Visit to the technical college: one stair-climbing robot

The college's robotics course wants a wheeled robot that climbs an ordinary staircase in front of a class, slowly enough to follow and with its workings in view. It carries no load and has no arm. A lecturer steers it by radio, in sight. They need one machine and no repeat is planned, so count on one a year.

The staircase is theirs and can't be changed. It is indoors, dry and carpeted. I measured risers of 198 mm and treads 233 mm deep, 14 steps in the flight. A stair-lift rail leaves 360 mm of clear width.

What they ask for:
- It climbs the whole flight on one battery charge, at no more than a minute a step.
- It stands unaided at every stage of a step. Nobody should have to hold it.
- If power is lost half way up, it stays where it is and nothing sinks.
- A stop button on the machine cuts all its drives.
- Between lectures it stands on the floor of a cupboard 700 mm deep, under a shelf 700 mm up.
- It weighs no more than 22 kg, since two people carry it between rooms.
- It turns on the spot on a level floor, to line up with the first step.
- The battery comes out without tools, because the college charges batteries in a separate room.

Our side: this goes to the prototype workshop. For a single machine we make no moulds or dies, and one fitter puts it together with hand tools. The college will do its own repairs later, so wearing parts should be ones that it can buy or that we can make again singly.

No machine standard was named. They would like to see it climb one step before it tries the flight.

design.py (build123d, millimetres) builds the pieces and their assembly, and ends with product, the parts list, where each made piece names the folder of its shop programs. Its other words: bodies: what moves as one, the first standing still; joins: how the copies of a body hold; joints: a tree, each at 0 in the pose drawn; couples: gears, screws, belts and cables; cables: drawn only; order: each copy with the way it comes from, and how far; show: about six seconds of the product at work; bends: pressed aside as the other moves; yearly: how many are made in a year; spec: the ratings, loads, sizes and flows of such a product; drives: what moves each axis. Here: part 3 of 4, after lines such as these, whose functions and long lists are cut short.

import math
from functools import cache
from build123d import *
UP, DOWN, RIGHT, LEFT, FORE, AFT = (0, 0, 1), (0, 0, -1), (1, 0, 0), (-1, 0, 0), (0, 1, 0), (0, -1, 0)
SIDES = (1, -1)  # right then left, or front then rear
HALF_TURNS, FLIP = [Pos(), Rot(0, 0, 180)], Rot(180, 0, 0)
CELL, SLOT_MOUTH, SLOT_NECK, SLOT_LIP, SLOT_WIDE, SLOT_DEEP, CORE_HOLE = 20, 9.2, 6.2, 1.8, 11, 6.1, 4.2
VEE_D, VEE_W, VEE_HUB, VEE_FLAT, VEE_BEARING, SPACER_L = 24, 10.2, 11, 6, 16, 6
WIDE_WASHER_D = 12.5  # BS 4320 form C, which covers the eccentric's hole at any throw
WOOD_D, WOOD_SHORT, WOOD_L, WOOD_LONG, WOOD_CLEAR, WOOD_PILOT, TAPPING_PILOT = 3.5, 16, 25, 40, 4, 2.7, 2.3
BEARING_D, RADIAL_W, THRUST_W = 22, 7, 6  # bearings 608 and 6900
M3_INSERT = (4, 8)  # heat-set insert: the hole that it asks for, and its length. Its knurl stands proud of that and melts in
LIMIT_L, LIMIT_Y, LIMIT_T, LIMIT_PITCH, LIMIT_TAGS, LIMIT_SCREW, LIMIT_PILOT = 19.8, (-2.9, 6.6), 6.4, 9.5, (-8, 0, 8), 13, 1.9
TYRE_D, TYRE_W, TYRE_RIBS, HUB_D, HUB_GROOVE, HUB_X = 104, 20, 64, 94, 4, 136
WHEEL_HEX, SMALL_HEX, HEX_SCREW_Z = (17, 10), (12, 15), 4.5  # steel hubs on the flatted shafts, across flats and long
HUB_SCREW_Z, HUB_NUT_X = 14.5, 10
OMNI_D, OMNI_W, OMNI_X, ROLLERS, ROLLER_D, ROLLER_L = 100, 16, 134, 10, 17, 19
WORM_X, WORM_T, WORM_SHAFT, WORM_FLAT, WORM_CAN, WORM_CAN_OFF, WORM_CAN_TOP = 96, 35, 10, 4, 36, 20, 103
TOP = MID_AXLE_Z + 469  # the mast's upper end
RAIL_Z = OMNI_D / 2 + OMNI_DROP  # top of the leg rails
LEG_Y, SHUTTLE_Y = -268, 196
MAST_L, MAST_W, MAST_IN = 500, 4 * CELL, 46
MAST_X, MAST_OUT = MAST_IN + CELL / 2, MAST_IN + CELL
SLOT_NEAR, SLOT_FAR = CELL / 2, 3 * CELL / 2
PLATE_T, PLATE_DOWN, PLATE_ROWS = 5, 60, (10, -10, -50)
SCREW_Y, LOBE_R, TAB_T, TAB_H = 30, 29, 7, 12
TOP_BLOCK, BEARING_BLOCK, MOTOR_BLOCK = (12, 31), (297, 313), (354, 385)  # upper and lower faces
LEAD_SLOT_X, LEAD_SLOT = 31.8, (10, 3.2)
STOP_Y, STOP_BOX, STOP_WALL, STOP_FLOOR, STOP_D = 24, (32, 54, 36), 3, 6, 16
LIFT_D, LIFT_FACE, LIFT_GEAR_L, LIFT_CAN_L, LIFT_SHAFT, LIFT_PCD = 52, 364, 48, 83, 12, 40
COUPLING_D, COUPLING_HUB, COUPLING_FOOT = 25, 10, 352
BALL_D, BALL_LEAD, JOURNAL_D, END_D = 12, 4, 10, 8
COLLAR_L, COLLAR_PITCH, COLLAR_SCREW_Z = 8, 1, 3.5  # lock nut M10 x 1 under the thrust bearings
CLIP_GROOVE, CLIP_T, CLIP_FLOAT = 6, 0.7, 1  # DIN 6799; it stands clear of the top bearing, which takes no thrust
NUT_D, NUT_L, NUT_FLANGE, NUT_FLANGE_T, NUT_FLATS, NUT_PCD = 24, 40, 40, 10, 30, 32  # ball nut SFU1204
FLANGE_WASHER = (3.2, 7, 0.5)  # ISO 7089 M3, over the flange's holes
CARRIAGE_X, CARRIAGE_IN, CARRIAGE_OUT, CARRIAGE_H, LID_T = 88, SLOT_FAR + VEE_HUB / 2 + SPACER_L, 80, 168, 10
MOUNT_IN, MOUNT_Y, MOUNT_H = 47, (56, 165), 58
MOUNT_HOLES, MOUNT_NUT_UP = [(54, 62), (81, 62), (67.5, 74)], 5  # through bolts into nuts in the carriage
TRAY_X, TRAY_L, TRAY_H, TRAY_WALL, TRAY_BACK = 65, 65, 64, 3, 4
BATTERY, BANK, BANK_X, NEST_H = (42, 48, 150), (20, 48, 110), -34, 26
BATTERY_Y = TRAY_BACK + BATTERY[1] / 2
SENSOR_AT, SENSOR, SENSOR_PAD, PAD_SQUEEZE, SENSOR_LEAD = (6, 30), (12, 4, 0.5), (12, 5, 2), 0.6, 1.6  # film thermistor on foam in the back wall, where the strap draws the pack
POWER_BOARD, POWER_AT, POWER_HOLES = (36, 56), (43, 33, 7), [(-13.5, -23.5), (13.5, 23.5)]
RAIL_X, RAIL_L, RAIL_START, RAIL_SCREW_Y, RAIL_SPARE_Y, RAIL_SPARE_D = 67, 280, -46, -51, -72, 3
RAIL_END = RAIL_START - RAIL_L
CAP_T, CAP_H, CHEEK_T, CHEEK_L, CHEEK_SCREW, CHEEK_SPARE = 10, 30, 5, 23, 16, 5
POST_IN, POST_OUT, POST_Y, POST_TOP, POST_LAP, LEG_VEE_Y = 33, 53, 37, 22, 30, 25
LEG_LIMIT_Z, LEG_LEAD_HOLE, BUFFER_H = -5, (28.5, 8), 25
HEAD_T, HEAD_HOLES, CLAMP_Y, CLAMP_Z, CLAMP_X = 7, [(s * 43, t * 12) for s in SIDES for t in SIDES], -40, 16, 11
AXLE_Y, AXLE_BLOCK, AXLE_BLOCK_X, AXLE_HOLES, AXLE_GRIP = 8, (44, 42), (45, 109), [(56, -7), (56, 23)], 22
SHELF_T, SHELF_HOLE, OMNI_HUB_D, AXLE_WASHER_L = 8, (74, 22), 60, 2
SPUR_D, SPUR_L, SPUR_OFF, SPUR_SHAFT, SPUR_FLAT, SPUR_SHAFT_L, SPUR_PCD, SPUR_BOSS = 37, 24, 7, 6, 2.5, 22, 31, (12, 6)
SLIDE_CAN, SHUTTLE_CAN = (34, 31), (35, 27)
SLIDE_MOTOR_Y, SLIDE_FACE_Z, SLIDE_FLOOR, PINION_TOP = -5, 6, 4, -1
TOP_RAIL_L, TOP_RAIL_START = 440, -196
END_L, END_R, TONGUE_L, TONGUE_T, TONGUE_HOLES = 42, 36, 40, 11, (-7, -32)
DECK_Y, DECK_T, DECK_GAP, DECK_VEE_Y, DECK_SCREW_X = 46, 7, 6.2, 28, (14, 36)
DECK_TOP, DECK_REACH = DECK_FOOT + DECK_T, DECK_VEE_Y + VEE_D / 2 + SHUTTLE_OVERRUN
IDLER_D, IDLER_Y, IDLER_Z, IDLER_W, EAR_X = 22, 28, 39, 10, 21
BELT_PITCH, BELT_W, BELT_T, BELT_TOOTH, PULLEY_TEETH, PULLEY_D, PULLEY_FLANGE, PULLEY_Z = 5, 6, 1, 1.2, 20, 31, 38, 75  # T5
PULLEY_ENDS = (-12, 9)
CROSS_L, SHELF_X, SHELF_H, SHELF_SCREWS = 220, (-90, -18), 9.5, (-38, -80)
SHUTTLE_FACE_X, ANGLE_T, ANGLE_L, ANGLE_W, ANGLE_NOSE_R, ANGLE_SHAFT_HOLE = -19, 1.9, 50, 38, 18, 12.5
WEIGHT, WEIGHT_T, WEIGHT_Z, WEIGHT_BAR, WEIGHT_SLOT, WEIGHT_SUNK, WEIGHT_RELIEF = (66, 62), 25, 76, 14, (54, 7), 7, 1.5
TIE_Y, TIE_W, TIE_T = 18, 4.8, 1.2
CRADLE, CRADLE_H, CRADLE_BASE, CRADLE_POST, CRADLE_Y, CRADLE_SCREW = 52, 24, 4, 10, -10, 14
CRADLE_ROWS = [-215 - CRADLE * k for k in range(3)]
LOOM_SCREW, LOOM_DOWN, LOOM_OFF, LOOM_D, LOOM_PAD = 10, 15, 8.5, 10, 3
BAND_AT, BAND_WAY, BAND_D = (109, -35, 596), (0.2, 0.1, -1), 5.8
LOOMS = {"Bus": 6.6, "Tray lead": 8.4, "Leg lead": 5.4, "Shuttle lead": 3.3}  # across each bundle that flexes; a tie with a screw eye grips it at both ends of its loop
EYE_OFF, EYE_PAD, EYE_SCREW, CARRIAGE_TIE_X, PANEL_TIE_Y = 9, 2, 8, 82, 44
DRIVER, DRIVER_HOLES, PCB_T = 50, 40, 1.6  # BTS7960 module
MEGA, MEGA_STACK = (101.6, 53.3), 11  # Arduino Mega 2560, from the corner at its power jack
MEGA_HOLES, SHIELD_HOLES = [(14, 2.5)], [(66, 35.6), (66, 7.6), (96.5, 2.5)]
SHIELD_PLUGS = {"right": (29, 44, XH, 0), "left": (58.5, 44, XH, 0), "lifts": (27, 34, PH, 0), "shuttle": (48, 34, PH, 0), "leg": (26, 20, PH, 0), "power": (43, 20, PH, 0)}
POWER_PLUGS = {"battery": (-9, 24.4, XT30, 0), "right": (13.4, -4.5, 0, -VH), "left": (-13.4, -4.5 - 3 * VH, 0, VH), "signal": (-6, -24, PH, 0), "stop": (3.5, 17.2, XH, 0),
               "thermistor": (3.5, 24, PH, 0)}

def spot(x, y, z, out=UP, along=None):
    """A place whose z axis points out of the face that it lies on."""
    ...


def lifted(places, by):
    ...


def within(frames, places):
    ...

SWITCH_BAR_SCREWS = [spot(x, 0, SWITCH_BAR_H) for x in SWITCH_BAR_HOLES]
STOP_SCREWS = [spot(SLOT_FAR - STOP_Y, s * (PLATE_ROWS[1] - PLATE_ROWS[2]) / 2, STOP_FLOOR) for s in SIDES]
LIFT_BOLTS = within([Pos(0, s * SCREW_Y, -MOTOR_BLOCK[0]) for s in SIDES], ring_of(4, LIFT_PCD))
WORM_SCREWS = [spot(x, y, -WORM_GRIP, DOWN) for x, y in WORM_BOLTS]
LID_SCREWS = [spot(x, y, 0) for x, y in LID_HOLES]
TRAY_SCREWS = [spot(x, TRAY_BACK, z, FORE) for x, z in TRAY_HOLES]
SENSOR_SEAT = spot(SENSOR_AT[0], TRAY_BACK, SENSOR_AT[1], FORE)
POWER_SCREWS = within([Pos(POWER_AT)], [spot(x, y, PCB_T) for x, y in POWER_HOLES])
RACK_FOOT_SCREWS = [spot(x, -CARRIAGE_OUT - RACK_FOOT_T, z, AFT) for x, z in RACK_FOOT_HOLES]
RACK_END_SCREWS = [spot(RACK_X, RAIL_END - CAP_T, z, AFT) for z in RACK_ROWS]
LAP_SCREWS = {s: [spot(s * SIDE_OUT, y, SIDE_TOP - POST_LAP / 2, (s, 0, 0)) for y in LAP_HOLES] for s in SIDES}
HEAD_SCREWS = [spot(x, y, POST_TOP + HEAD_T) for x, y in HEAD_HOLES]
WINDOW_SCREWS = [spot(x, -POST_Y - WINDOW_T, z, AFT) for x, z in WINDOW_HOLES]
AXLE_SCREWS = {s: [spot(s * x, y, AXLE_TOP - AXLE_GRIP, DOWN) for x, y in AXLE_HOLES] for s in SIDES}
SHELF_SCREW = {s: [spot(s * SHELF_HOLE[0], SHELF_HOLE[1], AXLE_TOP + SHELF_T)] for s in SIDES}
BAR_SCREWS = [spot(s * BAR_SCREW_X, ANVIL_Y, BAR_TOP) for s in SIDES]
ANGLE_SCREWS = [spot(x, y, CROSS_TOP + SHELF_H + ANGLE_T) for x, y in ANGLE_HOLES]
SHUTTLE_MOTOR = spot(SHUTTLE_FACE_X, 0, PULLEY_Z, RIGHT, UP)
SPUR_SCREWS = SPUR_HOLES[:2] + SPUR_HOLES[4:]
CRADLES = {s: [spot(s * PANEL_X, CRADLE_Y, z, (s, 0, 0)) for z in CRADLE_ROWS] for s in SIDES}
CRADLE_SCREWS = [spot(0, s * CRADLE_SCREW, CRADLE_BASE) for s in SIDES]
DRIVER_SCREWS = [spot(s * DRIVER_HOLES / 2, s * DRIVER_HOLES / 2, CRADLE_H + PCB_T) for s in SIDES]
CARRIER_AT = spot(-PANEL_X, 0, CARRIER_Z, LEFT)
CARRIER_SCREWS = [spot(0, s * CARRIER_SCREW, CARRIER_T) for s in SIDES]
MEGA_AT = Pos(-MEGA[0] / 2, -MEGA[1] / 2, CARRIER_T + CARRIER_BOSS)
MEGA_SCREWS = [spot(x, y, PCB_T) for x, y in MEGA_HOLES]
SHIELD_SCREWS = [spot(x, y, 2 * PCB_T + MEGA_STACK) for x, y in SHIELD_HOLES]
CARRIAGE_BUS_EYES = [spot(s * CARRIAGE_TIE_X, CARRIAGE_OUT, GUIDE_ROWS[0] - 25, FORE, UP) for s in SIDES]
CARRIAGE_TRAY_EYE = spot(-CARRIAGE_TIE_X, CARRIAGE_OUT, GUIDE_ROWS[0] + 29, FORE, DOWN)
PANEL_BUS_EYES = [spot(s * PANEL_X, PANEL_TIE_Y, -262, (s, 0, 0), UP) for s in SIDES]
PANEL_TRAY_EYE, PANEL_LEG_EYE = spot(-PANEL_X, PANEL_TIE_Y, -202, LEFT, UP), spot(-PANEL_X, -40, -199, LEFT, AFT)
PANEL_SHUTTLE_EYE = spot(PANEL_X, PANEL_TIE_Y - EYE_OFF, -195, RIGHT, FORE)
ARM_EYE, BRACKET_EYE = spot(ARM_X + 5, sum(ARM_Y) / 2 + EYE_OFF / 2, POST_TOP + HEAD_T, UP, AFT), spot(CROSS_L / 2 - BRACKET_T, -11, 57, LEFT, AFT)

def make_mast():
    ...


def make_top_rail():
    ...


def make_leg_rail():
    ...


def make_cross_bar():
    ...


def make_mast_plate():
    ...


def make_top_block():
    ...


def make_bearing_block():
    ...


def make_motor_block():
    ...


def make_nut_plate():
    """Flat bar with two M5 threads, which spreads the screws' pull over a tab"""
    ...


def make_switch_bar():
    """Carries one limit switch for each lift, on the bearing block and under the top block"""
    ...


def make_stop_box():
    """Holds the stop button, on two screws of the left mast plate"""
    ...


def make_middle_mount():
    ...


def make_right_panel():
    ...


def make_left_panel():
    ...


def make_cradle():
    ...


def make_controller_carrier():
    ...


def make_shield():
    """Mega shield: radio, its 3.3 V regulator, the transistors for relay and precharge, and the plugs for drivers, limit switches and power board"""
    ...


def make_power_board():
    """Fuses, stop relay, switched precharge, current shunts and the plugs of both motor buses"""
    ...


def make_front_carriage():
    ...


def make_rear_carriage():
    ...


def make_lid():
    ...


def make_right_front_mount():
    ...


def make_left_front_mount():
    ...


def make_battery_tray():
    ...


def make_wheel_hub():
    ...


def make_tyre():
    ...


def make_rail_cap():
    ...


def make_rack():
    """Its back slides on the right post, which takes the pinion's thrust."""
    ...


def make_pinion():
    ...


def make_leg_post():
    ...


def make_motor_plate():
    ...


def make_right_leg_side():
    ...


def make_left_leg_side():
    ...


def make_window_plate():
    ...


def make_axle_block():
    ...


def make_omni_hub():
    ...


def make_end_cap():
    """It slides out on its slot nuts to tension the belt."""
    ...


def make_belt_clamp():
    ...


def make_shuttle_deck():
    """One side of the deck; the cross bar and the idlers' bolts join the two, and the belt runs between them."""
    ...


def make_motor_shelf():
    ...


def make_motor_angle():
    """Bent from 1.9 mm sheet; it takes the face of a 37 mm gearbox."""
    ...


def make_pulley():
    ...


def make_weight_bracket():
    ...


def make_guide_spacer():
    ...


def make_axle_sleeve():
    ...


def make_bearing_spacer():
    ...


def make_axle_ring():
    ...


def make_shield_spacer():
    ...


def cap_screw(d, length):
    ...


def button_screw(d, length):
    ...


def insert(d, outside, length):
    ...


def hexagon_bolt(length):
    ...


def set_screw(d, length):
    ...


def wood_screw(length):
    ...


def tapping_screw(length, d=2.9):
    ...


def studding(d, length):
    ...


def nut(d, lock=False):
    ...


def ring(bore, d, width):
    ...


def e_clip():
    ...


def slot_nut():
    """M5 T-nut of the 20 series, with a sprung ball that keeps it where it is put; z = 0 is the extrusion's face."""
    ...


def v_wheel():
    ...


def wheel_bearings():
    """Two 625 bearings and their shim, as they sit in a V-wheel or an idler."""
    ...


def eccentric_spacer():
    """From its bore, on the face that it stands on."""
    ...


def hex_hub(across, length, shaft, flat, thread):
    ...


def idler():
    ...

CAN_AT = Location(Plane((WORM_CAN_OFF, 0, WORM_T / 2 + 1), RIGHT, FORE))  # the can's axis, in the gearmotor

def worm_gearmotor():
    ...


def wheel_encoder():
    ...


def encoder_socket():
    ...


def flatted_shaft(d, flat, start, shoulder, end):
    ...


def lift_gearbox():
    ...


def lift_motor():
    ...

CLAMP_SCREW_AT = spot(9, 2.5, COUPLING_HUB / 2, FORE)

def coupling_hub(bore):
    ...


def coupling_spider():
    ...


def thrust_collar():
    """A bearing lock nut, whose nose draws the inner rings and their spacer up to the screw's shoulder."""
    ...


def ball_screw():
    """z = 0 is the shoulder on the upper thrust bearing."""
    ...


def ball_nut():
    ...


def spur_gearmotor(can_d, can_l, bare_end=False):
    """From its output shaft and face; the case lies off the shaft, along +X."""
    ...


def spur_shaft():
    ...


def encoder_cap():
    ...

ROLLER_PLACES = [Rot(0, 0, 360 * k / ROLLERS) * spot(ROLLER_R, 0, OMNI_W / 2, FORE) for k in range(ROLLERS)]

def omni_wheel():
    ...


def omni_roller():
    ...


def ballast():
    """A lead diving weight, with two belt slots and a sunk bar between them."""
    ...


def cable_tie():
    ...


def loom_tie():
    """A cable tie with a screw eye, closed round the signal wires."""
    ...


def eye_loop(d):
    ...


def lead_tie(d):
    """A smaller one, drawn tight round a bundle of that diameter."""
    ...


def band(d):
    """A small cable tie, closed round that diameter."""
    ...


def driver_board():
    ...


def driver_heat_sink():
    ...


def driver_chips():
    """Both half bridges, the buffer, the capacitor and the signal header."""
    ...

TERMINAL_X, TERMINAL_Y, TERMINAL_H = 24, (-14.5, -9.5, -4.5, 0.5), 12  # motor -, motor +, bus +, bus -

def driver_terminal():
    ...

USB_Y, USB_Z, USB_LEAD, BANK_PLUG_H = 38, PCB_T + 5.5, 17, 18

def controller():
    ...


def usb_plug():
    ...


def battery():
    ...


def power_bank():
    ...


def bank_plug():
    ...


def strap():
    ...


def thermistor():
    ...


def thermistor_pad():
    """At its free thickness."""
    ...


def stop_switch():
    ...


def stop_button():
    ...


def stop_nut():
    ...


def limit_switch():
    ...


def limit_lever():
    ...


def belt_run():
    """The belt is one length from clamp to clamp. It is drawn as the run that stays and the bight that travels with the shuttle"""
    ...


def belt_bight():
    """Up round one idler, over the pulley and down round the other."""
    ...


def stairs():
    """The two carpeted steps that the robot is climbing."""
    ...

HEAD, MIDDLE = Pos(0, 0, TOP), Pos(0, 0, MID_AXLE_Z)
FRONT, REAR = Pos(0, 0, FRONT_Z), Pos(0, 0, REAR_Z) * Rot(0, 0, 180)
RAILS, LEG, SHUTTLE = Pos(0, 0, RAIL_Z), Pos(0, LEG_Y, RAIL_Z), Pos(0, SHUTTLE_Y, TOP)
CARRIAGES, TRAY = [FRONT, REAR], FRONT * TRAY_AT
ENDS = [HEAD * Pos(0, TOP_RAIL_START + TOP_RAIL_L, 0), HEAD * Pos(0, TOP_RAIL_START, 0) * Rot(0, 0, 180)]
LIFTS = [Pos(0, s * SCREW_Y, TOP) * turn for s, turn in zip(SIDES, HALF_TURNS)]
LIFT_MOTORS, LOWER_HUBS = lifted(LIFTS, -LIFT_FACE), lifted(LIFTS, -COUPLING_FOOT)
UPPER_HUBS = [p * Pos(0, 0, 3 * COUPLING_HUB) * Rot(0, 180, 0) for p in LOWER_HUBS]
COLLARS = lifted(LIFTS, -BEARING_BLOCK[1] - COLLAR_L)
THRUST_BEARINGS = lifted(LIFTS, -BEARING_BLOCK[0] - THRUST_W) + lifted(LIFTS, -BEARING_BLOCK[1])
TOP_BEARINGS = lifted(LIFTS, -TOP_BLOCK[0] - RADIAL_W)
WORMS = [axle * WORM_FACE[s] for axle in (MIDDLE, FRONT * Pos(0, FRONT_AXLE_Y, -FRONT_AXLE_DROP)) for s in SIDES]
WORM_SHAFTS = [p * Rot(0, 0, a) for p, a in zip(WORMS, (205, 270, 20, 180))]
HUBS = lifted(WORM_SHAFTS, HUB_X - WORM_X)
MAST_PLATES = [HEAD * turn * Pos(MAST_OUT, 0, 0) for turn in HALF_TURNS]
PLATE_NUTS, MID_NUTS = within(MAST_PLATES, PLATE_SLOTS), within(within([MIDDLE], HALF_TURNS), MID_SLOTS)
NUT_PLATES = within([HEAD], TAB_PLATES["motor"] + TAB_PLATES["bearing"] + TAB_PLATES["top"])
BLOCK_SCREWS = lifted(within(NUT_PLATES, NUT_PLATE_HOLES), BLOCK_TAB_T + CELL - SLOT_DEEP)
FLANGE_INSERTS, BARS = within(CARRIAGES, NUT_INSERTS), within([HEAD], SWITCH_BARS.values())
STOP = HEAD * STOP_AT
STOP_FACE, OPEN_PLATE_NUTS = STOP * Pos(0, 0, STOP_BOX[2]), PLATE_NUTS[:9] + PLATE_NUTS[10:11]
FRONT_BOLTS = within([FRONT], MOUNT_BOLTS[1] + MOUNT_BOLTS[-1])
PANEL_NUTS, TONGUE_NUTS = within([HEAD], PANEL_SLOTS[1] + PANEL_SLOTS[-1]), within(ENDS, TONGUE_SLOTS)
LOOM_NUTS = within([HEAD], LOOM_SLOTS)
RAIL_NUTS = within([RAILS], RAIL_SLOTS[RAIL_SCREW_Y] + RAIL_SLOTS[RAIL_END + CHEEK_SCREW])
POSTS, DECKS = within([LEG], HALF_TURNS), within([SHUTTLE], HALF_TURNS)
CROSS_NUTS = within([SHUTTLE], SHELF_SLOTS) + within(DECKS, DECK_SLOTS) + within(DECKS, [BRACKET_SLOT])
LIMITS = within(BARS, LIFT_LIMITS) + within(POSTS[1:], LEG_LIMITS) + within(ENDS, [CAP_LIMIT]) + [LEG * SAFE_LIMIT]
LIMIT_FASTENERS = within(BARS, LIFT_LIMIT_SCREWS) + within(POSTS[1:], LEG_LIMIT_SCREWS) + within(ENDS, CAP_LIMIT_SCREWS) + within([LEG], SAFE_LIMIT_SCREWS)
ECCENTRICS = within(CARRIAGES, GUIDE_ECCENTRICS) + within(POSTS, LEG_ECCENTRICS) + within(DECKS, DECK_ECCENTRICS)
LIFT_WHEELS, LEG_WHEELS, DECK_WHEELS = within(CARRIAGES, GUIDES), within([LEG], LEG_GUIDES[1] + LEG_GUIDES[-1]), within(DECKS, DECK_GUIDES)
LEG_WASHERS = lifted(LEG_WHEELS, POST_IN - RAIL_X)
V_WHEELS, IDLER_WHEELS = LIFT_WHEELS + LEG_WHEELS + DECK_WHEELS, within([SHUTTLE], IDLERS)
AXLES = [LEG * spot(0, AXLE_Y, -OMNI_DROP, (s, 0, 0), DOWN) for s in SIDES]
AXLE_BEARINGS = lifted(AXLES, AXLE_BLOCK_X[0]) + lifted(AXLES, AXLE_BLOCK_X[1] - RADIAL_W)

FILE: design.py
OMNIS = lifted(AXLES, OMNI_X)
SLIDE_MOTOR = LEG * spot(0, SLIDE_MOTOR_Y + SPUR_OFF, SLIDE_FACE_Z, DOWN, AFT)
PINION = LEG * spot(0, SLIDE_MOTOR_Y + SPUR_OFF, PINION_TOP, DOWN)
PULLEY = SHUTTLE * spot(0, 0, PULLEY_Z, RIGHT, UP)
SMALL_HUBS = [PINION, PULLEY * Pos(0, 0, PULLEY_ENDS[0])]
WEIGHTS = within(DECKS, [spot(CROSS_L / 2, 0, WEIGHT_Z, RIGHT)])
ALL_CRADLES = within([HEAD], CRADLES[1] + CRADLES[-1])
DRIVERS = lifted(ALL_CRADLES, CRADLE_H)
CARRIER = HEAD * CARRIER_AT
CONTROLLER = CARRIER * MEGA_AT
BATTERY_AT, BANK_AT = TRAY * Pos(0, BATTERY_Y, TRAY_WALL), TRAY * Pos(BANK_X, BATTERY_Y, TRAY_WALL)
THERMISTOR_AT = TRAY * SENSOR_SEAT
ENCODERS = within(WORMS, [CAN_AT * Pos(0, 0, WORM_CAN_TOP)])
EYES = {"Bus": within([FRONT], CARRIAGE_BUS_EYES) + within([HEAD], PANEL_BUS_EYES), "Tray lead": [FRONT * CARRIAGE_TRAY_EYE, HEAD * PANEL_TRAY_EYE],
        "Leg lead": [LEG * ARM_EYE, HEAD * PANEL_LEG_EYE], "Shuttle lead": [SHUTTLE * BRACKET_EYE, HEAD * PANEL_SHUTTLE_EYE]}
LID_FASTENERS = within(CARRIAGES, LID_SCREWS)
LEG_FASTENERS = within([LEG], LAP_SCREWS[1] + LAP_SCREWS[-1] + SHELF_SCREW[1] + SHELF_SCREW[-1] + WINDOW_SCREWS + HEAD_SCREWS)

if __name__ == "__main__":
    M5_WASHER, WIDE_WASHER = ring(5.3, 10, 1), ring(5.3, WIDE_WASHER_D, 1)
    assembly = Compound(children=[
        *[turn * Pos(MAST_X, 0, TOP - MAST_L) * make_mast() for turn in HALF_TURNS],  # Mast
        *[spot(s * MAST_X, TOP_RAIL_START, TOP + CELL / 2, FORE) * make_top_rail() for s in SIDES],  # Top rail
        *[p * make_mast_plate() for p in MAST_PLATES],  # Mast plate
        *[p * slot_nut() for p in PLATE_NUTS],  # Plate slot nut
        *[p * cap_screw(5, 10) for p in lifted(OPEN_PLATE_NUTS, PLATE_T)],  # Plate screw
        STOP * make_stop_box(),  # Stop box-1
        *[p * cap_screw(5, 16) for p in within([STOP], STOP_SCREWS)],  # Stop box screw
        STOP_FACE * stop_switch(),  # Stop switch-1
        STOP_FACE * stop_button(),  # Stop button-1
        STOP_FACE * Pos(0, 0, -STOP_WALL) * stop_nut(),  # Stop switch nut-1
        HEAD * make_motor_block(),  # Motor block-1
        HEAD * make_bearing_block(),  # Bearing block-1
        HEAD * make_top_block(),  # Top block-1
        *[p * make_nut_plate() for p in NUT_PLATES],  # Nut plate
        *[p * cap_screw(5, 25) for p in BLOCK_SCREWS],  # Block screw
        *[p * make_switch_bar() for p in BARS],  # Switch bar
        *[p * wood_screw(WOOD_L) for p in within(BARS, SWITCH_BAR_SCREWS)],  # Switch bar screw
        *[p * limit_switch() for p in LIMITS],  # Limit switch
        *[p * limit_lever() for p in LIMITS],  # Limit switch lever
        *[p * tapping_screw(LIMIT_SCREW, 2.2) for p in LIMIT_FASTENERS],  # Limit switch screw
        *[p * lift_motor() for p in LIFT_MOTORS],  # Lift motor
        *[p * lift_gearbox() for p in LIFT_MOTORS],  # Lift gearbox
        *[p * flatted_shaft(LIFT_SHAFT, 5, -20, 5, 22) for p in LIFT_MOTORS],  # Lift motor shaft
        *[p * hexagon_bolt(16) for p in within([HEAD], LIFT_BOLTS)],  # Lift motor bolt
        *[p * coupling_hub(LIFT_SHAFT) for p in LOWER_HUBS],  # Motor coupling hub
        *[p * coupling_spider() for p in lifted(LOWER_HUBS, COUPLING_HUB)],  # Coupling spider
        *[p * coupling_hub(END_D) for p in UPPER_HUBS],  # Screw coupling hub
        *[p * cap_screw(3, 8) for p in within(LOWER_HUBS + UPPER_HUBS, [CLAMP_SCREW_AT])],  # Coupling clamp screw
        *[p * ball_screw() for p in lifted(LIFTS, -BEARING_BLOCK[0])],  # Ball screw
        *[p * ball_nut() for p in within(CARRIAGES, [Pos(0, SCREW_Y, -LID_T)])],  # Ball nut
        *[p * ring(JOURNAL_D, 13.8, THRUST_W) for p in THRUST_BEARINGS],  # Thrust bearing inner
        *[p * ring(13.8, BEARING_D, THRUST_W) for p in THRUST_BEARINGS],  # Thrust bearing outer
        *[p * make_bearing_spacer() for p in lifted(LIFTS, THRUST_W - BEARING_BLOCK[1])],  # Bearing spacer
        *[p * ring(8, 12.5, RADIAL_W) for p in TOP_BEARINGS],  # Top bearing inner
        *[p * ring(12.5, BEARING_D, RADIAL_W) for p in TOP_BEARINGS],  # Top bearing outer
        *[p * e_clip() for p in lifted(LIFTS, CLIP_FLOAT - TOP_BLOCK[0])],  # Screw clip
        *[p * thrust_collar() for p in COLLARS],  # Thrust collar
        *[p * set_screw(4, 4) for p in within(COLLARS, [spot(JOURNAL_D / 2 + 4, 0, COLLAR_SCREW_Z, RIGHT)])],  # Collar set screw, thread lock
        *[p * make_middle_mount() for p in within([MIDDLE], HALF_TURNS)],  # Middle mount
        *[p * slot_nut() for p in MID_NUTS],  # Mount slot nut
        *[p * cap_screw(5, 12) for p in lifted(MID_NUTS, TAB_T)],  # Middle mount screw
        *[p * worm_gearmotor() for p in WORMS],  # Wheel gearmotor
        *[p * wheel_encoder() for p in ENCODERS],  # Wheel encoder
        *[p * encoder_socket() for p in ENCODERS],  # Wheel encoder socket
        *[p * band(WORM_CAN + 2.5) for p in within(WORMS[:2], [CAN_AT * Pos(0, 0, 72)])],  # Middle motor tie
        *[p * band(WORM_CAN) for p in within(WORMS[2:], [CAN_AT * Pos(0, 0, 97)])],  # Front motor tie
        *[p * flatted_shaft(WORM_SHAFT, WORM_FLAT, WORM_T - 22, HUB_X - WORM_X - 0.1, HUB_X - WORM_X + TYRE_W - 1) for p in WORM_SHAFTS],  # Wheel shaft
        *[p * cap_screw(4, 16) for p in within(WORMS, WORM_SCREWS)],  # Gearmotor screw
        *[p * hex_hub(*WHEEL_HEX, WORM_SHAFT, WORM_FLAT, 4) for p in HUBS],  # Wheel hexagon hub
        *[p * set_screw(4, 4) for p in within(HUBS, [spot(WORM_FLAT + 4, 0, HEX_SCREW_Z, RIGHT)])],  # Hexagon hub screw, nylon patch
        *[p * make_wheel_hub() for p in HUBS],  # Wheel hub
        *[p * make_tyre() for p in HUBS],  # Tyre
        *[p * nut(4) for p in within(HUBS, [spot(HUB_NUT_X, 0, HUB_SCREW_Z, RIGHT, UP)])],  # Hub nut
        *[p * set_screw(4, 16) for p in within(HUBS, [spot(WORM_FLAT + 16, 0, HUB_SCREW_Z, RIGHT)])],  # Hub set screw, nylon patch
        FRONT * make_front_carriage(),  # Front carriage-1
        REAR * make_rear_carriage(),  # Rear carriage-1
        *[p * make_lid() for p in CARRIAGES],  # Lid
        *[p * wood_screw(WOOD_L) for p in LID_FASTENERS],  # Lid screw
        *[p * insert(3, *M3_INSERT) for p in FLANGE_INSERTS],  # Flange insert
        *[p * ring(*FLANGE_WASHER) for p in lifted(FLANGE_INSERTS, NUT_FLANGE_T)],  # Flange washer
        *[p * button_screw(3, 16) for p in lifted(FLANGE_INSERTS, NUT_FLANGE_T + FLANGE_WASHER[2])],  # Flange screw
        *[p * v_wheel() for p in V_WHEELS],  # V-wheel
        *[p * wheel_bearings() for p in V_WHEELS],  # V-wheel bearings
        *[p * make_guide_spacer() for p in lifted(LIFT_WHEELS[::2], VEE_HUB / 2)],  # Guide spacer
        *[p * eccentric_spacer() for p in ECCENTRICS],  # Eccentric spacer
        *[p * FLIP * hexagon_bolt(80) for p in lifted(LIFT_WHEELS, -VEE_HUB / 2)],  # Guide bolt
        *[p * WIDE_WASHER for p in lifted(LIFT_WHEELS, CARRIAGE_OUT - SLOT_FAR)],  # Guide washer
        *[p * nut(5, True) for p in lifted(LIFT_WHEELS, CARRIAGE_OUT - SLOT_FAR + 1)],  # Guide lock nut
        FRONT * make_right_front_mount(),  # Right front mount-1
        FRONT * make_left_front_mount(),  # Left front mount-1
        *[p * FLIP * nut(5) for p in lifted(FRONT_BOLTS, -MOUNT_H - MOUNT_NUT_UP)],  # Front mount nut
        *[p * M5_WASHER for p in FRONT_BOLTS],  # Front mount washer
        *[p * cap_screw(5, 70) for p in lifted(FRONT_BOLTS, 1)],  # Front mount screw
        TRAY * make_battery_tray(),  # Battery tray-1
        *[p * wood_screw(WOOD_SHORT) for p in within([TRAY], TRAY_SCREWS)],  # Tray screw
        BATTERY_AT * battery(),  # Battery-1
        BANK_AT * power_bank(),  # Power bank-1
        BANK_AT * Pos(0, 0, BANK[2]) * bank_plug(),  # Bank plug-1
        TRAY * strap(),  # Battery strap-1
        THERMISTOR_AT * thermistor(),  # Battery thermistor-1
        THERMISTOR_AT * Pos(0, 0, -SENSOR[2]) * thermistor_pad(),  # Thermistor pad-1
        TRAY * Pos(POWER_AT) * make_power_board(),  # Power board-1
        *[p * tapping_screw(8) for p in within([TRAY], POWER_SCREWS)],  # Power board screw
        *[spot(s * RAIL_X, RAIL_END, RAIL_Z - CELL / 2, FORE) * make_leg_rail() for s in SIDES],  # Leg rail
        *[p * slot_nut() for p in RAIL_NUTS],  # Rail slot nut
        *[p * button_screw(5, 16) for p in lifted(RAIL_NUTS[:2], CARRIAGE_X - RAIL_X - CELL / 2)],  # Rail screw
        *[p * cap_screw(5, 10) for p in lifted(RAIL_NUTS[2:], CHEEK_T)],  # Cheek screw
        RAILS * make_rail_cap(),  # Rail cap-1
        RAILS * make_rack(),  # Rack-1
        *[p * wood_screw(WOOD_L) for p in within([RAILS], RACK_FOOT_SCREWS + RACK_END_SCREWS)],  # Rack screw
        *[p * make_leg_post() for p in POSTS],  # Leg post
        *[p * FLIP * M5_WASHER for p in LEG_WASHERS[:2] + LEG_WASHERS[4:6]],  # Leg wheel washer
        *[p * FLIP * WIDE_WASHER for p in LEG_WASHERS[2:4] + LEG_WASHERS[6:]],  # Leg eccentric washer
        *[p * FLIP * button_screw(5, 55) for p in lifted(LEG_WHEELS, POST_IN - RAIL_X - 1)],  # Leg wheel bolt
        *[p * nut(5, True) for p in lifted(LEG_WHEELS, VEE_HUB / 2)],  # Leg wheel lock nut
        LEG * make_right_leg_side(),  # Right leg side-1
        LEG * make_left_leg_side(),  # Left leg side-1
        LEG * make_window_plate(),  # Window plate-1
        LEG * make_motor_plate(),  # Motor plate-1
        *[p * wood_screw(WOOD_L) for p in LEG_FASTENERS],  # Leg screw
        LEG * spot(-CLAMP_X, CLAMP_Y, CLAMP_Z, LEFT) * cap_screw(4, 30),  # Motor clamp screw-1
        LEG * spot(CLAMP_X, CLAMP_Y, CLAMP_Z, RIGHT) * nut(4, True),  # Motor clamp nut-1
        SLIDE_MOTOR * spur_gearmotor(*SLIDE_CAN, True),  # Leg gearmotor-1
        PINION * Pos(0, 0, PINION_TOP - SLIDE_FACE_Z) * spur_shaft(),  # Leg motor shaft-1
        PINION * make_pinion(),  # Pinion-1
        *[p * hex_hub(*SMALL_HEX, SPUR_SHAFT, SPUR_FLAT, 3) for p in SMALL_HUBS],  # Small hexagon hub
        *[p * set_screw(3, 10) for p in within(SMALL_HUBS, [spot(SPUR_FLAT + 10, 0, HEX_SCREW_Z, RIGHT)])],  # Set screw, nylon patch
        *[LEG * Pos(0, AXLE_Y, 0) * turn * Pos(0, -AXLE_Y, 0) * make_axle_block() for turn in HALF_TURNS],  # Axle block
        *[p * wood_screw(WOOD_LONG) for p in within([LEG], AXLE_SCREWS[1] + AXLE_SCREWS[-1])],  # Axle block screw
        *[p * ring(8, 12.5, RADIAL_W) for p in AXLE_BEARINGS],  # Axle bearing inner
        *[p * ring(12.5, BEARING_D, RADIAL_W) for p in AXLE_BEARINGS],  # Axle bearing outer
        *[p * make_axle_sleeve() for p in lifted(AXLES, AXLE_BLOCK_X[0] + RADIAL_W)],  # Axle sleeve
        *[p * make_axle_ring() for p in lifted(AXLES, AXLE_BLOCK_X[0] - AXLE_WASHER_L)],  # Axle ring
        *[p * studding(8, 130) for p in lifted(OMNIS, OMNI_W + 11)],  # Omni axle
        *[p * FLIP * nut(8, True) for p in lifted(AXLES, AXLE_BLOCK_X[0] - AXLE_WASHER_L)],  # Inner axle nut
        *[p * make_omni_hub() for p in lifted(AXLES, AXLE_BLOCK_X[1])],  # Omni hub
        *[p * omni_wheel() for p in OMNIS],  # Omni wheel
        *[p * omni_roller() for p in within(OMNIS, ROLLER_PLACES)],  # Omni roller
        *[p * nut(8, True) for p in lifted(OMNIS, OMNI_W)],  # Outer axle nut
        *[p * make_end_cap() for p in ENDS],  # End cap
        *[p * slot_nut() for p in TONGUE_NUTS],  # End cap slot nut
        *[p * cap_screw(5, 16) for p in lifted(TONGUE_NUTS, TONGUE_T)],  # End cap screw
        *[p * make_belt_clamp() for p in ENDS],  # Belt clamp
        *[p * wood_screw(WOOD_L) for p in within(ENDS, BAR_SCREWS)],  # Belt clamp screw
        HEAD * belt_run(),  # Belt-1
        SHUTTLE * belt_bight(),  # Belt bight-1
        *[p * make_shuttle_deck() for p in DECKS],  # Shuttle deck
        *[p * FLIP * button_screw(5, 35) for p in lifted(DECK_WHEELS, -VEE_HUB / 2)],  # Deck wheel bolt
        *[p * WIDE_WASHER for p in lifted(DECK_WHEELS, DECK_TOP - CELL / 2)],  # Deck wheel washer
        *[p * nut(5, True) for p in lifted(DECK_WHEELS, DECK_TOP - CELL / 2 + 1)],  # Deck wheel lock nut
        *[p * idler() for p in IDLER_WHEELS],  # Idler
        *[p * wheel_bearings() for p in IDLER_WHEELS],  # Idler bearings
        *[p * button_screw(5, 50) for p in lifted(IDLER_WHEELS, EAR_X)],  # Idler bolt
        *[p * FLIP * nut(5, True) for p in lifted(IDLER_WHEELS, -EAR_X)],  # Idler lock nut
        SHUTTLE * spot(-CROSS_L / 2, 0, DECK_TOP + CELL / 2, RIGHT) * make_cross_bar(),  # Cross bar-1
        *[p * slot_nut() for p in CROSS_NUTS],  # Cross bar slot nut
        *[p * button_screw(5, 10) for p in lifted(CROSS_NUTS[:2], PLATE_T)],  # Shelf screw
        *[p * cap_screw(5, 12) for p in lifted(CROSS_NUTS[2:], DECK_T)],  # Cross bar screw
        SHUTTLE * make_motor_shelf(),  # Motor shelf-1
        SHUTTLE * make_motor_angle(),  # Motor angle-1
        *[p * tapping_screw(9.5) for p in within([SHUTTLE], ANGLE_SCREWS)],  # Angle screw
        SHUTTLE * SHUTTLE_MOTOR * spur_gearmotor(*SHUTTLE_CAN),  # Shuttle gearmotor-1
        SHUTTLE * SHUTTLE_MOTOR * Pos(SPUR_OFF, 0, -SPUR_L - SHUTTLE_CAN[1]) * encoder_cap(),  # Shuttle encoder-1
        SHUTTLE * SHUTTLE_MOTOR * Pos(SPUR_OFF, 0, -SPUR_L - 20) * band(SHUTTLE_CAN[0]),  # Shuttle motor tie-1
        SHUTTLE * SHUTTLE_MOTOR * spur_shaft(),  # Shuttle motor shaft-1
        *[p * button_screw(3, 6) for p in within([SHUTTLE * SHUTTLE_MOTOR], lifted(SPUR_SCREWS, ANGLE_T))],  # Shuttle motor screw
        PULLEY * make_pulley(),  # Pulley-1
        *[p * make_weight_bracket() for p in DECKS],  # Weight bracket
        *[p * ballast() for p in WEIGHTS + lifted(WEIGHTS, WEIGHT_T)],  # Ballast
        *[p * cable_tie() for p in within(WEIGHTS, [Pos(s * TIE_Y, 0, 0) for s in SIDES])],  # Cable tie
        HEAD * make_right_panel(),  # Right panel-1
        HEAD * make_left_panel(),  # Left panel-1
        *[p * slot_nut() for p in PANEL_NUTS],  # Panel slot nut
        *[p * cap_screw(5, 10) for p in lifted(PANEL_NUTS, PLATE_T)],  # Panel screw
        *[p * make_cradle() for p in ALL_CRADLES],  # Cradle
        *[p * wood_screw(WOOD_L) for p in within(ALL_CRADLES, CRADLE_SCREWS)],  # Cradle screw
        *[p * driver_board() for p in DRIVERS],  # Driver board
        *[p * driver_heat_sink() for p in DRIVERS],  # Driver heat sink
        *[p * driver_chips() for p in lifted(DRIVERS, PCB_T)],  # Driver chips
        *[p * driver_terminal() for p in lifted(DRIVERS, PCB_T)],  # Driver terminal
        *[p * tapping_screw(9.5) for p in within(ALL_CRADLES, DRIVER_SCREWS)],  # Driver screw
        CARRIER * make_controller_carrier(),  # Controller carrier-1
        *[p * wood_screw(WOOD_L) for p in within([CARRIER], CARRIER_SCREWS)],  # Carrier screw
        CONTROLLER * controller(),  # Controller-1
        *[p * tapping_screw(9.5) for p in within([CONTROLLER], MEGA_SCREWS)],  # Controller screw
        *[CONTROLLER * Pos(x, y, PCB_T) * make_shield_spacer() for x, y in SHIELD_HOLES],  # Shield spacer
        CONTROLLER * Pos(0, 0, PCB_T + MEGA_STACK) * make_shield(),  # Shield-1
        *[p * tapping_screw(22) for p in within([CONTROLLER], SHIELD_SCREWS)],  # Shield screw
        CONTROLLER * Pos(0, USB_Y, USB_Z) * usb_plug(),  # USB plug-1
        *[p * slot_nut() for p in LOOM_NUTS],  # Loom slot nut

        *[p * loom_tie() for p in LOOM_NUTS],  # Loom tie
        *[p * button_screw(5, 8) for p in lifted(LOOM_NUTS, LOOM_PAD)],  # Loom screw
        Location(Plane(BAND_AT, z_dir=BAND_WAY)) * band(BAND_D),  # Loom band-1
        *[p * lead_tie(LOOMS["Bus"]) for p in EYES["Bus"]],  # Bus tie
        *[p * lead_tie(LOOMS["Tray lead"]) for p in EYES["Tray lead"]],  # Tray lead tie
        *[p * lead_tie(LOOMS["Leg lead"]) for p in EYES["Leg lead"]],  # Leg lead tie
        *[p * lead_tie(LOOMS["Shuttle lead"]) for p in EYES["Shuttle lead"]],  # Shuttle lead tie
        *[p * tapping_screw(EYE_SCREW) for eyes in EYES.values() for p in lifted(eyes, EYE_PAD)],  # Tie screw
        Pos() * stairs(),  # Stairs-1
    ])


# ---------------------------------------------------------------- Wiring
# Motor rail: the 6S pack, 22.2 V, 12 A at most. Pack > XT90 > power board (15 A fuse, 16 A monostable relay, surge diode, a resetting fuse for each driver) > right and left bus.
# The stop button feeds the relay's coil and the precharge of the drivers' capacitors, so it cuts all drives by itself. Each of the two has its own transistor: the controller
# precharges with all PWM lines low, closes the relay and ends the precharge. It opens the relay when the rail falls, the radio is lost, or the pack is under 19.8 V or over 60 C,
# and the pack then feeds nothing; it starts no step under 21 V. None of this is shown
# Logic rail: the power bank, 5 V, 0.5 A, by USB to the controller. The shield makes 3.3 V for the radio and takes 5 V and twelve PWM lines to the drivers.
# Right drivers, from the top: shuttle (0.4 A), both right wheels (3 A), rear lift (1 A). Left: leg slide (0.4 A), both left wheels (3 A), front lift (1 A).
# Lifts, leg and shuttle are each fed through a shunt that gives 2 V an ampere. The controller divides this by the duty and folds the duty back, from the start on,
# to hold a lift at 1 A (400 N) and the leg or shuttle at 0.8 A (80 N)
# Each of these four has a limit switch at both ends, closed until it is pressed, with a lead to the shield: the controller brakes the motor there
# Balance: the controller raises the leg alone only while the shuttle's front switch and the cam's switch are both pressed; the latter is open until then, so a broken lead bars it.
# While the leg is drawn in on the floor, the controller brakes it where the cam's switch closes; it goes further in only at a new command.
# Once the leg has left the floor, the shuttle and the wheels stay still and the leg runs only inward, until it is down again or its inner switch is pressed. Its wheels are then over the tread or its edge,
# which catches the robot if it rocks back
# There are no brakes yet: the worms lock, but a lift is held only by its gearmotor's own friction, about three times what the robot's weight puts on it through the screw.
# That can fall with wear, so each lift still needs a brake that closes without power.
# The motors' encoders are not read; the operator steers by sight.
# Every lead that flexes is tied to both bodies, and its loop hangs outside the carriages
# The leads end in keyed XT30, JST and crimp housings, one wire to a contact, but are drawn bare up to their pins

LIVE, RETURN, SIGNAL = "#c8202a plastic", "black plastic", "white plastic"
ROW_Z = [TOP + z for z in CRADLE_ROWS]


def cable(d, finish, *points):
    """Points are (body, place) or (body, place, direction); without one, the wire heads from the point before to the point after."""
    at = [Vector(p[1]) for p in points]
    heading = lambda k: (at[k + 1] - at[k]).normalized() + (at[k] - at[k - 1]).normalized()
    return {"d": d, "finish": finish, "through": [[p[0], list(at[k]), list((Vector(p[2]) if len(p) > 2 else heading(k)).normalized())] for k, p in enumerate(points)]}


def pair(d, starts, way, ends, apart=(0, 0, 1)):
    """A red and a black wire, side by side along the way."""
    step = Vector(apart).normalized() * (d / 2 + 0.2)
    return [cable(d, finish, start, *[(p[0], Vector(p[1]) + step * s, *p[2:]) for p in way], end) for finish, s, start, end in zip((LIVE, RETURN), SIDES, starts, ends)]


def tied(name, k, body, way):
    return body, (EYES[name][k] * eye_loop(LOOMS[name])).position, way


def loom(name, wires, side, *way):
    """Wires as (diameter, finish, points before, points after). Along the way they lie round the bore of its ties, the first toward that side."""
    side, frames = Vector(side), []
    for body, at, heading in cable(0, None, *way)["through"]:
        heading = Vector(heading)
        last = frames[-1][2] if frames else heading
        side = (side - (last + heading) * (side.dot(heading) / (1 + last.dot(heading)))).normalized()
        frames.append((body, Vector(at), heading, side))
    cables = []
    for k, (d, finish, before, after) in enumerate(wires):
        r, turn = (LOOMS[name] - d) / 2, 360 * k / len(wires)
        cables.append(cable(d, finish, *before, *[(body, at + side.rotate(Axis((0, 0, 0), heading), turn) * r, heading) for body, at, heading, side in frames], *after))
    return cables


def driver(s, row):
    return DRIVERS[row + (0 if s > 0 else 3)] * Pos(0, 0, PCB_T)


def terminals(s, row, bus, way=FORE):
    return [("mast", (driver(s, row) * Pos(TERMINAL_X - 1, y, 4.5)).position, way) for y in (TERMINAL_Y[2:] if bus else TERMINAL_Y[1::-1])]


def tags(body, place, way, apart):
    return [(body, (place * Pos(Vector(apart) * s)).position, way) for s in SIDES]


def plug_pin(board, plugs, name, pin, up=0):
    """A plug's pin, counted from 0; a lead of several cores ends at the middle of its plug."""
    x, y, dx, dy = plugs[name]
    return (board * Pos(x + pin * dx, y + pin * dy, PCB_T + up)).position


def power_pin(name, pin, way, up=0):
    return "front", plug_pin(TRAY * Pos(POWER_AT), POWER_PLUGS, name, pin, up), way


def shield_pin(name, pin, way, up=0):
    return "mast", plug_pin(CONTROLLER * Pos(0, 0, PCB_T + MEGA_STACK), SHIELD_PLUGS, name, pin, up), way


def motor_tags(k, body, way):
    return tags(body, WORMS[k] * CAN_AT * Pos(0, -13, WORM_CAN_TOP + 3.6), way, (3, 0, 0))


def header(s, row, pin):
    return "mast", (driver(s, row) * Pos(-21.7 + 2.4 * (pin % 2), -10.5 + 2.4 * (pin // 2), 11)).position, (-s, 0, 0)


def sleeve_on(body, top, length):
    """White heat-shrink over a splice in wires that hang straight down."""
    return cable(3.6, SIGNAL, (body, top, DOWN), (body, Vector(top) - Vector(0, 0, length), DOWN))


SUPPLY, GROUND = 6, 7  # pins of a driver's header. Its enable pins are bridged to SUPPLY on the board, and a sense pin is clipped to key the housing
SIGNALS = [*((SIGNAL, [row], pin) for row in range(3) for pin in (0, 1)), (LIVE, range(3), SUPPLY), (RETURN, range(3), GROUND)]
BUNDLE = [(1.6 * (k - (count - 1) / 2), 1.4 * layer) for layer, count in ((-1, 3), (0, 2), (1, 3)) for k in range(count)]
SPLICE_L = 18


def signal_wires(s):
    """Two PWM lines for each driver; 5 V and ground each go to a splice, and from there to all three."""
    wires = []
    for k, ((finish, rows, pin), (u, v)) in enumerate(zip(SIGNALS, BUNDLE)):
        start, row = shield_pin("right" if s > 0 else "left", k, LEFT), rows[0]
        if s > 0:
            right_tie, left_tie = [(p * Pos(LOOM_DOWN, 0, LOOM_OFF)).position + Vector(0, u, v) for p in LOOM_NUTS]
            way = [[start[1] + Vector(-17, 5, 20)], [(-134 + v, -4 + 2 * u, 632)], [(-106 + 2 * v, -36 + 2 * u, 674 + 2 * v)], [left_tie, (1, -0.3, 0.25)],
                   [(0, -65 + u, 700 + v)], [right_tie, (1, 0.2, -0.25)], [(100 + 2 * v, -42 + 2 * u, 666 + 2 * v)], [Vector(BAND_AT) + Vector(v, u, 0), BAND_WAY],
                   [(140 + 2 * v + 4 * row, -28 + 3 * u + 5 * row, 548)]]
        else:
            way = [[start[1] + Vector(-18, -4, -8)], [(-162 + v, -10 + u, 554)]]
        lead = [start, *[("mast", *p) for p in way]]
        if len(rows) > 1:
            splice = Vector(s * 150, -20 - 8 * (pin - SUPPLY), 534 if s > 0 else 544)
            wires += [cable(1.4, finish, *lead, ("mast", splice, DOWN)), sleeve_on("mast", splice, SPLICE_L)]
            lead = [("mast", splice - Vector(0, 0, SPLICE_L), DOWN)]
        for row in rows:
            end = header(s, row, pin)
            wires.append(cable(1.4, finish, *lead, ("mast", end[1] + Vector(s * (12 + 3 * row), 2 + 3 * row, 10)), end))
    return wires


def bus_wires(s):
    """A feed for each of one side's drivers and their common return, with the front wheel's pair in the same loom."""
    name, k, out, wires = "right" if s > 0 else "left", int(s < 0), (s, 0, 0), []

    def fan(end):
        """From the panel's tie to a terminal."""
        z = ROW_Z[1] + 14
        return [("mast", (s * 117, 28, (z + end[1].Z) / 2))][:abs(end[1].Z - z) > 25] + [end]

    for pin, (d, finish, row, pole) in enumerate(((2, LIVE, 1, 0), (2.4, RETURN, 0, 1), (2, LIVE, 2, 0), (2, LIVE, 0, 0))):
        behind = [("front", (x, CARRIAGE_OUT + TRAY_BACK / 2, 580 + 2.4 * pin), LEFT) for x in (20, -48)][:2 * k]  # flat behind the packs, which lift out past them
        wires.append((d, finish, [power_pin(name, pin, UP), power_pin(name, pin, UP, 60), *behind], fan(terminals(s, row, True, AFT)[pole])))
    for t, finish, start, end in zip(SIDES, (LIVE, RETURN), motor_tags(2 + k, "front", UP), terminals(s, 1, False, AFT)):
        wires.append((1.8, finish, [start, ("front", (s * 92, start[1].Y + 10 * k - 4, 576 + t)), ("front", (s * 66, 102, 580 + t))], fan(end)))
    cables = loom("Bus", wires, AFT, ("front", tied("Bus", k, "front", out)[1] - Vector(out) * 7, out), tied("Bus", k, "front", out), ("front", (s * 112, 86, 586), (s, -0.6, 0)),
                  ("mast", (s * 111, 55, ROW_Z[1] + 14), (-s, -0.9, 0)), tied("Bus", 2 + k, "mast", AFT))
    for row in (0, 1):
        cables.append(cable(2.4, RETURN, terminals(s, row, True)[1], ("mast", (s * 134, 40, ROW_Z[row] - CRADLE / 2)), terminals(s, row + 1, True, AFT)[1]))
    return cables


def motor_wires(s):
    """The leads to one side's middle wheel and its lift."""
    k, (top, mid, low) = int(s < 0), ROW_Z
    wires = pair(1.8, terminals(s, 1, False), [("mast", (s * 136, 48, mid - 25)), ("mast", (s * 126, 54, low - 2)), ("mast", (s * 112, 44 - 30 * k, low - 24 + 3 * k))][:3 - k] +
                 [("mast", (s * 146, 10, 372)), ("mast", (s * 136, -14, 372))][:2 * k], motor_tags(k, "mast", DOWN), RIGHT)
    y, splice = -s * SCREW_Y, 282
    round_back = [("mast", (142, 30, low - 14)), ("mast", (152, 12, 372)), ("mast", (134, -20, 345))] if s > 0 else [("mast", (-126, 38, low - 10))]
    hanging = [("mast", (s * 103, y, z), DOWN) for z in (splice, 232)]
    under = [("mast", (s * x, across, 220.5), (-s, 0, 0)) for x, across in ((92, y), (68, 1.5 * y), (44, 1.5 * y))]
    wires += pair(2, terminals(s, 2, False), [*round_back, ("mast", (s * 106, y, 305)), *hanging, *under],
                  tags("mast", Pos(s * 17, 1.2 * y, TOP - LIFT_FACE - LIFT_GEAR_L - LIFT_CAN_L - 0.6), (-s, s * 0.4, 0.25), (0, 2, 0)), FORE)
    return wires + [sleeve_on("mast", (s * 103, y + 1.2 * t, splice - 6 + 6 * t), 26) for t in SIDES]


def limit_tag(k, body, way=None):
    return body, (LIMITS[k] * Pos(LIMIT_TAGS[0], LIMIT_Y[0] - 1.5, 0)).position, way or -LIMITS[k].x_axis.direction


def limit_plug(name, pin, up=14):
    end = shield_pin(name, pin + 0.5, RIGHT)
    return [("mast", end[1] + Vector(-22, -3, up)), end]


def limit_leads():
    """Two cores from each limit switch on the mast to the shield"""
    leads, slot = [], MAST_IN + 3.5
    for k, (s, t) in enumerate((s, t) for t in SIDES for s in SIDES):  # the lower two climb the right mast's inner slots; all four cross over the top block
        y = s * (2.2 - 1.1 * t)
        climb = [((35, s * 8, 440), (0.3, 0, 1)), ((slot, s * SLOT_NEAR, 475), UP), ((slot, s * SLOT_NEAR, 640), UP), ((LEAD_SLOT_X + 1.2, y, 678), UP)] if t > 0 else []
        u = 2.2 * k - 3.3
        over = [((LEAD_SLOT_X, y, TOP - TOP_BLOCK[1] + 3), UP), ((LEAD_SLOT_X, y, TOP - TOP_BLOCK[0]), UP), ((22, y, TOP - 3), LEFT), ((-15, u - 3, TOP - 6), (-1, -0.3, 0)),
                ((u - 29, -30, TOP - 6), (-0.2, -1, 0)), ((-56, u - 52, TOP - 8), LEFT), ((u - 108, u - 40, 682),), ((u - 146, -24, 628),)]
        leads.append(cable(2, RETURN, limit_tag(k, "mast"), *[("mast", *p) for p in climb + over], *limit_plug("lifts", 2 * k)))
    for k, (s, end) in enumerate(zip(SIDES, ENDS)):  # off the end cap's tongue, and along the left rail's lower slot
        y, inward = end.position.Y - s * TONGUE_L, (0, -s, 0)
        way = [((-s * 14, y + s * 8, TOP + 5), (-0.3, -s, -0.2)), ((-32, y - s * 14, TOP - 4), (-1, -s * 0.5, 0)), ((-MAST_X, y - s * 36, TOP - 2), (0, -s, 0.3)),
               ((-MAST_X, y - s * 60, TOP + 3.5), inward), ((-MAST_X, s * 85, TOP + 3.5), inward), ((-MAST_X - 1, s * 60, TOP - 4), (-0.3, -s, -0.5)),
               ((-112, s * 48, 686),), ((-148, s * 24 - 8, 628),)]
        leads.append(cable(2, RETURN, limit_tag(6 + k, "mast"), *[("mast", *p) for p in way], *limit_plug("shuttle", 2 * k)))
    return leads


def tray_leads():
    """The ten cores to the shield and the stop button's two run along the tray's front wall, and leave it with the USB lead"""
    wall, first = CARRIAGE_OUT + TRAY_L - TRAY_WALL - 4, tied("Tray lead", 0, "front", LEFT)

    def along_wall(plug, pin, z):
        start = power_pin(plug, pin, UP)
        return [start, ("front", (start[1].X - 2, min(start[1].Y + 14, wall - 4), z - 10)), ("front", (20, wall, z), LEFT), ("front", (-36, wall, z), LEFT), ("front", (-54, 126, z + 32)),
                ("front", (-52, 100, z + 74))]

    shield = [("mast", (-128, 22, 536)), ("mast", (-156, 6, 566)), shield_pin("power", 4.5, RIGHT)]
    stop = [("mast", (-130, 26, 548)), ("mast", (-146, 26, 626)), ("mast", (-104, -10, 670)), *[("mast", (STOP * Pos(x, 0, 7)).position, FORE) for x in (-STOP_BOX[0] / 2 - 4, 0)]]
    bank = [("front", (BANK_AT * Pos(0, 0, BANK[2] + BANK_PLUG_H)).position, UP), ("front", (-46, 100, 634))]
    usb = [("mast", (-126, 24, 520)), ("mast", (-160, 0, 486)), ("mast", (-156, -44, 456)), ("mast", (-128, -68, 490)), ("mast", (CONTROLLER * Pos(-USB_LEAD, USB_Y + 22, USB_Z)).position, UP)]
    return loom("Tray lead", [(4.2, RETURN, along_wall("signal", 4.5, 536), shield), (3.5, RETURN, bank, usb), (2.5, RETURN, along_wall("stop", 0.5, 530), stop)], FORE,
                ("front", first[1] + Vector(8, 0, 0), LEFT), first, ("front", (-116, 104, 622), (-1, -0.2, 0)), ("mast", (-112, 58, 526), (0.9, -1, 0)), tied("Tray lead", 1, "mast", AFT))


def leg_leads():
    """The leg motor's pair and three limit leads, from the motor plate's arm to the left panel"""
    (x, y), top, wires = LEG_LEAD_HOLE, POST_TOP + HEAD_T, []

    def on_leg(*points):
        return [("leg", (LEG * Pos(p[0])).position, *p[1:]) for p in points]

    starts = tags("leg", LEG * Pos(0, SLIDE_MOTOR_Y, SLIDE_FACE_Z + SPUR_L + SLIDE_CAN[1] - 1.5), UP, (0, 12, 0))
    for s, finish, start, end in zip(SIDES, (LIVE, RETURN), starts, terminals(-1, 0, False, AFT)):
        wires.append((1.6, finish, [start, *on_leg(((-14, SLIDE_MOTOR_Y + 8 * s, 70),), ((-44, SLIDE_MOTOR_Y + 2 * s, 46),))],
                      [("mast", (-120, -42, 535 + s)), ("mast", (-144, -8, 528 + s)), ("mast", (-140, 26, end[1].Z + 3)), end]))
    ways = [[limit_tag(4 + k, "leg", (0.2, s, 0.3)), *on_leg(*[((-x, y - 1.2 * s, z), UP) for z in (POST_TOP - 2, top)], ((-44, 2 - 1.2 * s, top + 12),))] for k, s in enumerate(SIDES)]
    ways.append([limit_tag(8, "leg", UP), *on_leg(((x, y, top - 1), UP), ((16, 19, top + 12),), ((-16, 19, top + 12),), ((-46, 5, top + 10),))])
    wires += [(2, RETURN, way, [("mast", (-124, -48 + 2 * k, 538)), *limit_plug("leg", 2 * k, -14)]) for k, way in enumerate(ways)]
    first = tied("Leg lead", 0, "leg", LEFT)
    return loom("Leg lead", wires, UP, ("leg", first[1] + Vector(24, 0, 0), LEFT), first, ("leg", first[1] + Vector(-14, 14, -3), (0, 1, -0.5)),
                ("mast", (-108, -66, 486), (0.1, 1, 0.5)), tied("Leg lead", 1, "mast", UP))


def shuttle_leads():
    """Along the back of the shuttle, down its right bracket, and in a hanging loop to the right panel."""
    starts = tags("shuttle", SHUTTLE * Pos(-76, -17.5, PULLEY_Z + SPUR_OFF), AFT, (2, 0, 0))
    wires = [(1.6, finish, [start], [("mast", (114, 40, end[1].Z + 6)), end]) for finish, start, end in zip((LIVE, RETURN), starts, terminals(1, 0, False, AFT))]
    run = [("shuttle", SHUTTLE.position + Vector(x, y, z), RIGHT) for x, y, z in ((-62, -28, 80), (72, -24, 74))]
    return loom("Shuttle lead", wires, FORE, *run, tied("Shuttle lead", 0, "shuttle", DOWN), ("shuttle", (106, SHUTTLE_Y - 22, 684)), ("shuttle", (128, SHUTTLE_Y - 4, 608), (0.3, 0, -1)),
                ("mast", (124, 44, 546), (-1, 0, -0.3)), tied("Shuttle lead", 1, "mast", DOWN))


XT90 = BATTERY_AT * Pos(6, -4, BATTERY[2] + 8) * Rot(0, 40, 0)
CABLES = [
    *pair(3.5, tags("front", BATTERY_AT * Pos(-13, 14, BATTERY[2] - 1), (-0.7, 0, 0.7), (0, 4, 0)), [("front", (-28, 114, 662)), ("front", (-18, 108, 672))],
          tags("front", XT90 * Pos(-17, 0, 0), XT90.x_axis.direction, (0, 5, 0)), FORE),
    *pair(3, tags("front", XT90 * Pos(17, 0, 0), XT90.x_axis.direction, (0, 5, 0)), [("front", (36, 116, 604)), power_pin("battery", 0.5, DOWN, 60)],
          [power_pin("battery", pin, DOWN) for pin in (1, 0)], RIGHT),
    cable(SENSOR_LEAD, RETURN, *[("front", (THERMISTOR_AT * Pos(x, 0, -1)).position, RIGHT) for x in (SENSOR[0] / 2, 18)], ("front", (33, 92, 517)), ("front", (44, 124, 520)),
          power_pin("thermistor", 0.5, DOWN, 14), power_pin("thermistor", 0.5, DOWN)),
    *[wire for s in SIDES for wire in bus_wires(s) + motor_wires(s) + signal_wires(s)], *limit_leads(), *tray_leads(), *leg_leads(), *shuttle_leads(),
]


# ---------------------------------------------------------------- The product

ORANGE, RED, BLACK, GREY = "#f2780c plastic", "#d2262c plastic", "#1c1c1e plastic", "#85878a plastic"
ANODISED = "black anodised"


def copies(name, first, last=None):
    """Copies 1 to first, or first to last."""
    return [f"{name}-{k}" for k in (range(1, first + 1) if last is None else range(first, last + 1))]


def some(name, *numbers):
    return [f"{name}-{k}" for k in numbers]


def each(k, *names):
    return [f"{name}-{k}" for name in names]


def made(name, finish, material="PLA", **more):
    return {name: {"folder": name.lower().replace(" ", "_"), "material": material, "finish": finish, **more}}


def standard(size, *names):
    return {name: {"bought": size, "finish": "steel" if "BEARING" in size else "zinc steel"} for name in names}


def unit(sold_as, name, finish, material, grams, **more):
    return {name: {"bought": sold_as, "finish": finish, "material": material, "grams": grams, **more}}


def tapped(places, d, pitch, depth, start=0):
    return [{"male": False, "d": d, "pitch": pitch, "from": list((p * Pos(0, 0, -start)).position), "to": list((p * Pos(0, 0, -depth)).position)} for p in places]


def threaded(d, pitch, z0, z1):
    return [{"male": True, "d": d, "pitch": pitch, "from": [0, 0, z0], "to": [0, 0, z1]}]


LIFT_MOTOR = "planetary gear motor GR-EP-52 24 V 60 W, 13.7:1, 360 rpm, 1.2 N m"
WHEEL_MOTOR = "worm gear motor GR-WM2 24 V 22 W with encoder, 180:1, 27 rpm, 3 N m"
LEG_MOTOR = "spur gear motor 37 mm 24 V 8 W, 70:1, 85 rpm, 0.8 N m"
SHUTTLE_DRIVE = "spur gear motor 37 mm 24 V 8 W with encoder, 100:1, 60 rpm, 1 N m"
BALL_SCREW = "ball screw SFU1204 12 x 4, 324 long, with machined ends and nut (body 24, flange 40)"
LIMIT, STOP_SWITCH = "limit micro switch 20 x 10 with lever, 30 V 3 A", "emergency stop switch 16 mm with latching mushroom, normally closed, 30 V 3 A"
COUPLING = "jaw coupling 25 x 30, bores 12 and 8, with clamp hubs"
V_WHEEL, IDLER, OMNI = "V-wheel 24 x 10.2 with two 625 bearings", "flanged idler 22 x 10 with two 625 bearings", "omni wheel 100 mm, single row, 10 rollers"
BELT = "toothed belt T5 x 6, 620 long, polyurethane with steel cords"
MOTOR_DRIVER = "motor driver module BTS7960, 6 to 27 V, 43 A"
SLOT_NUTS = ("Plate", "Mount", "Rail", "End cap", "Cross bar", "Panel", "Loom")

PIECES = {}
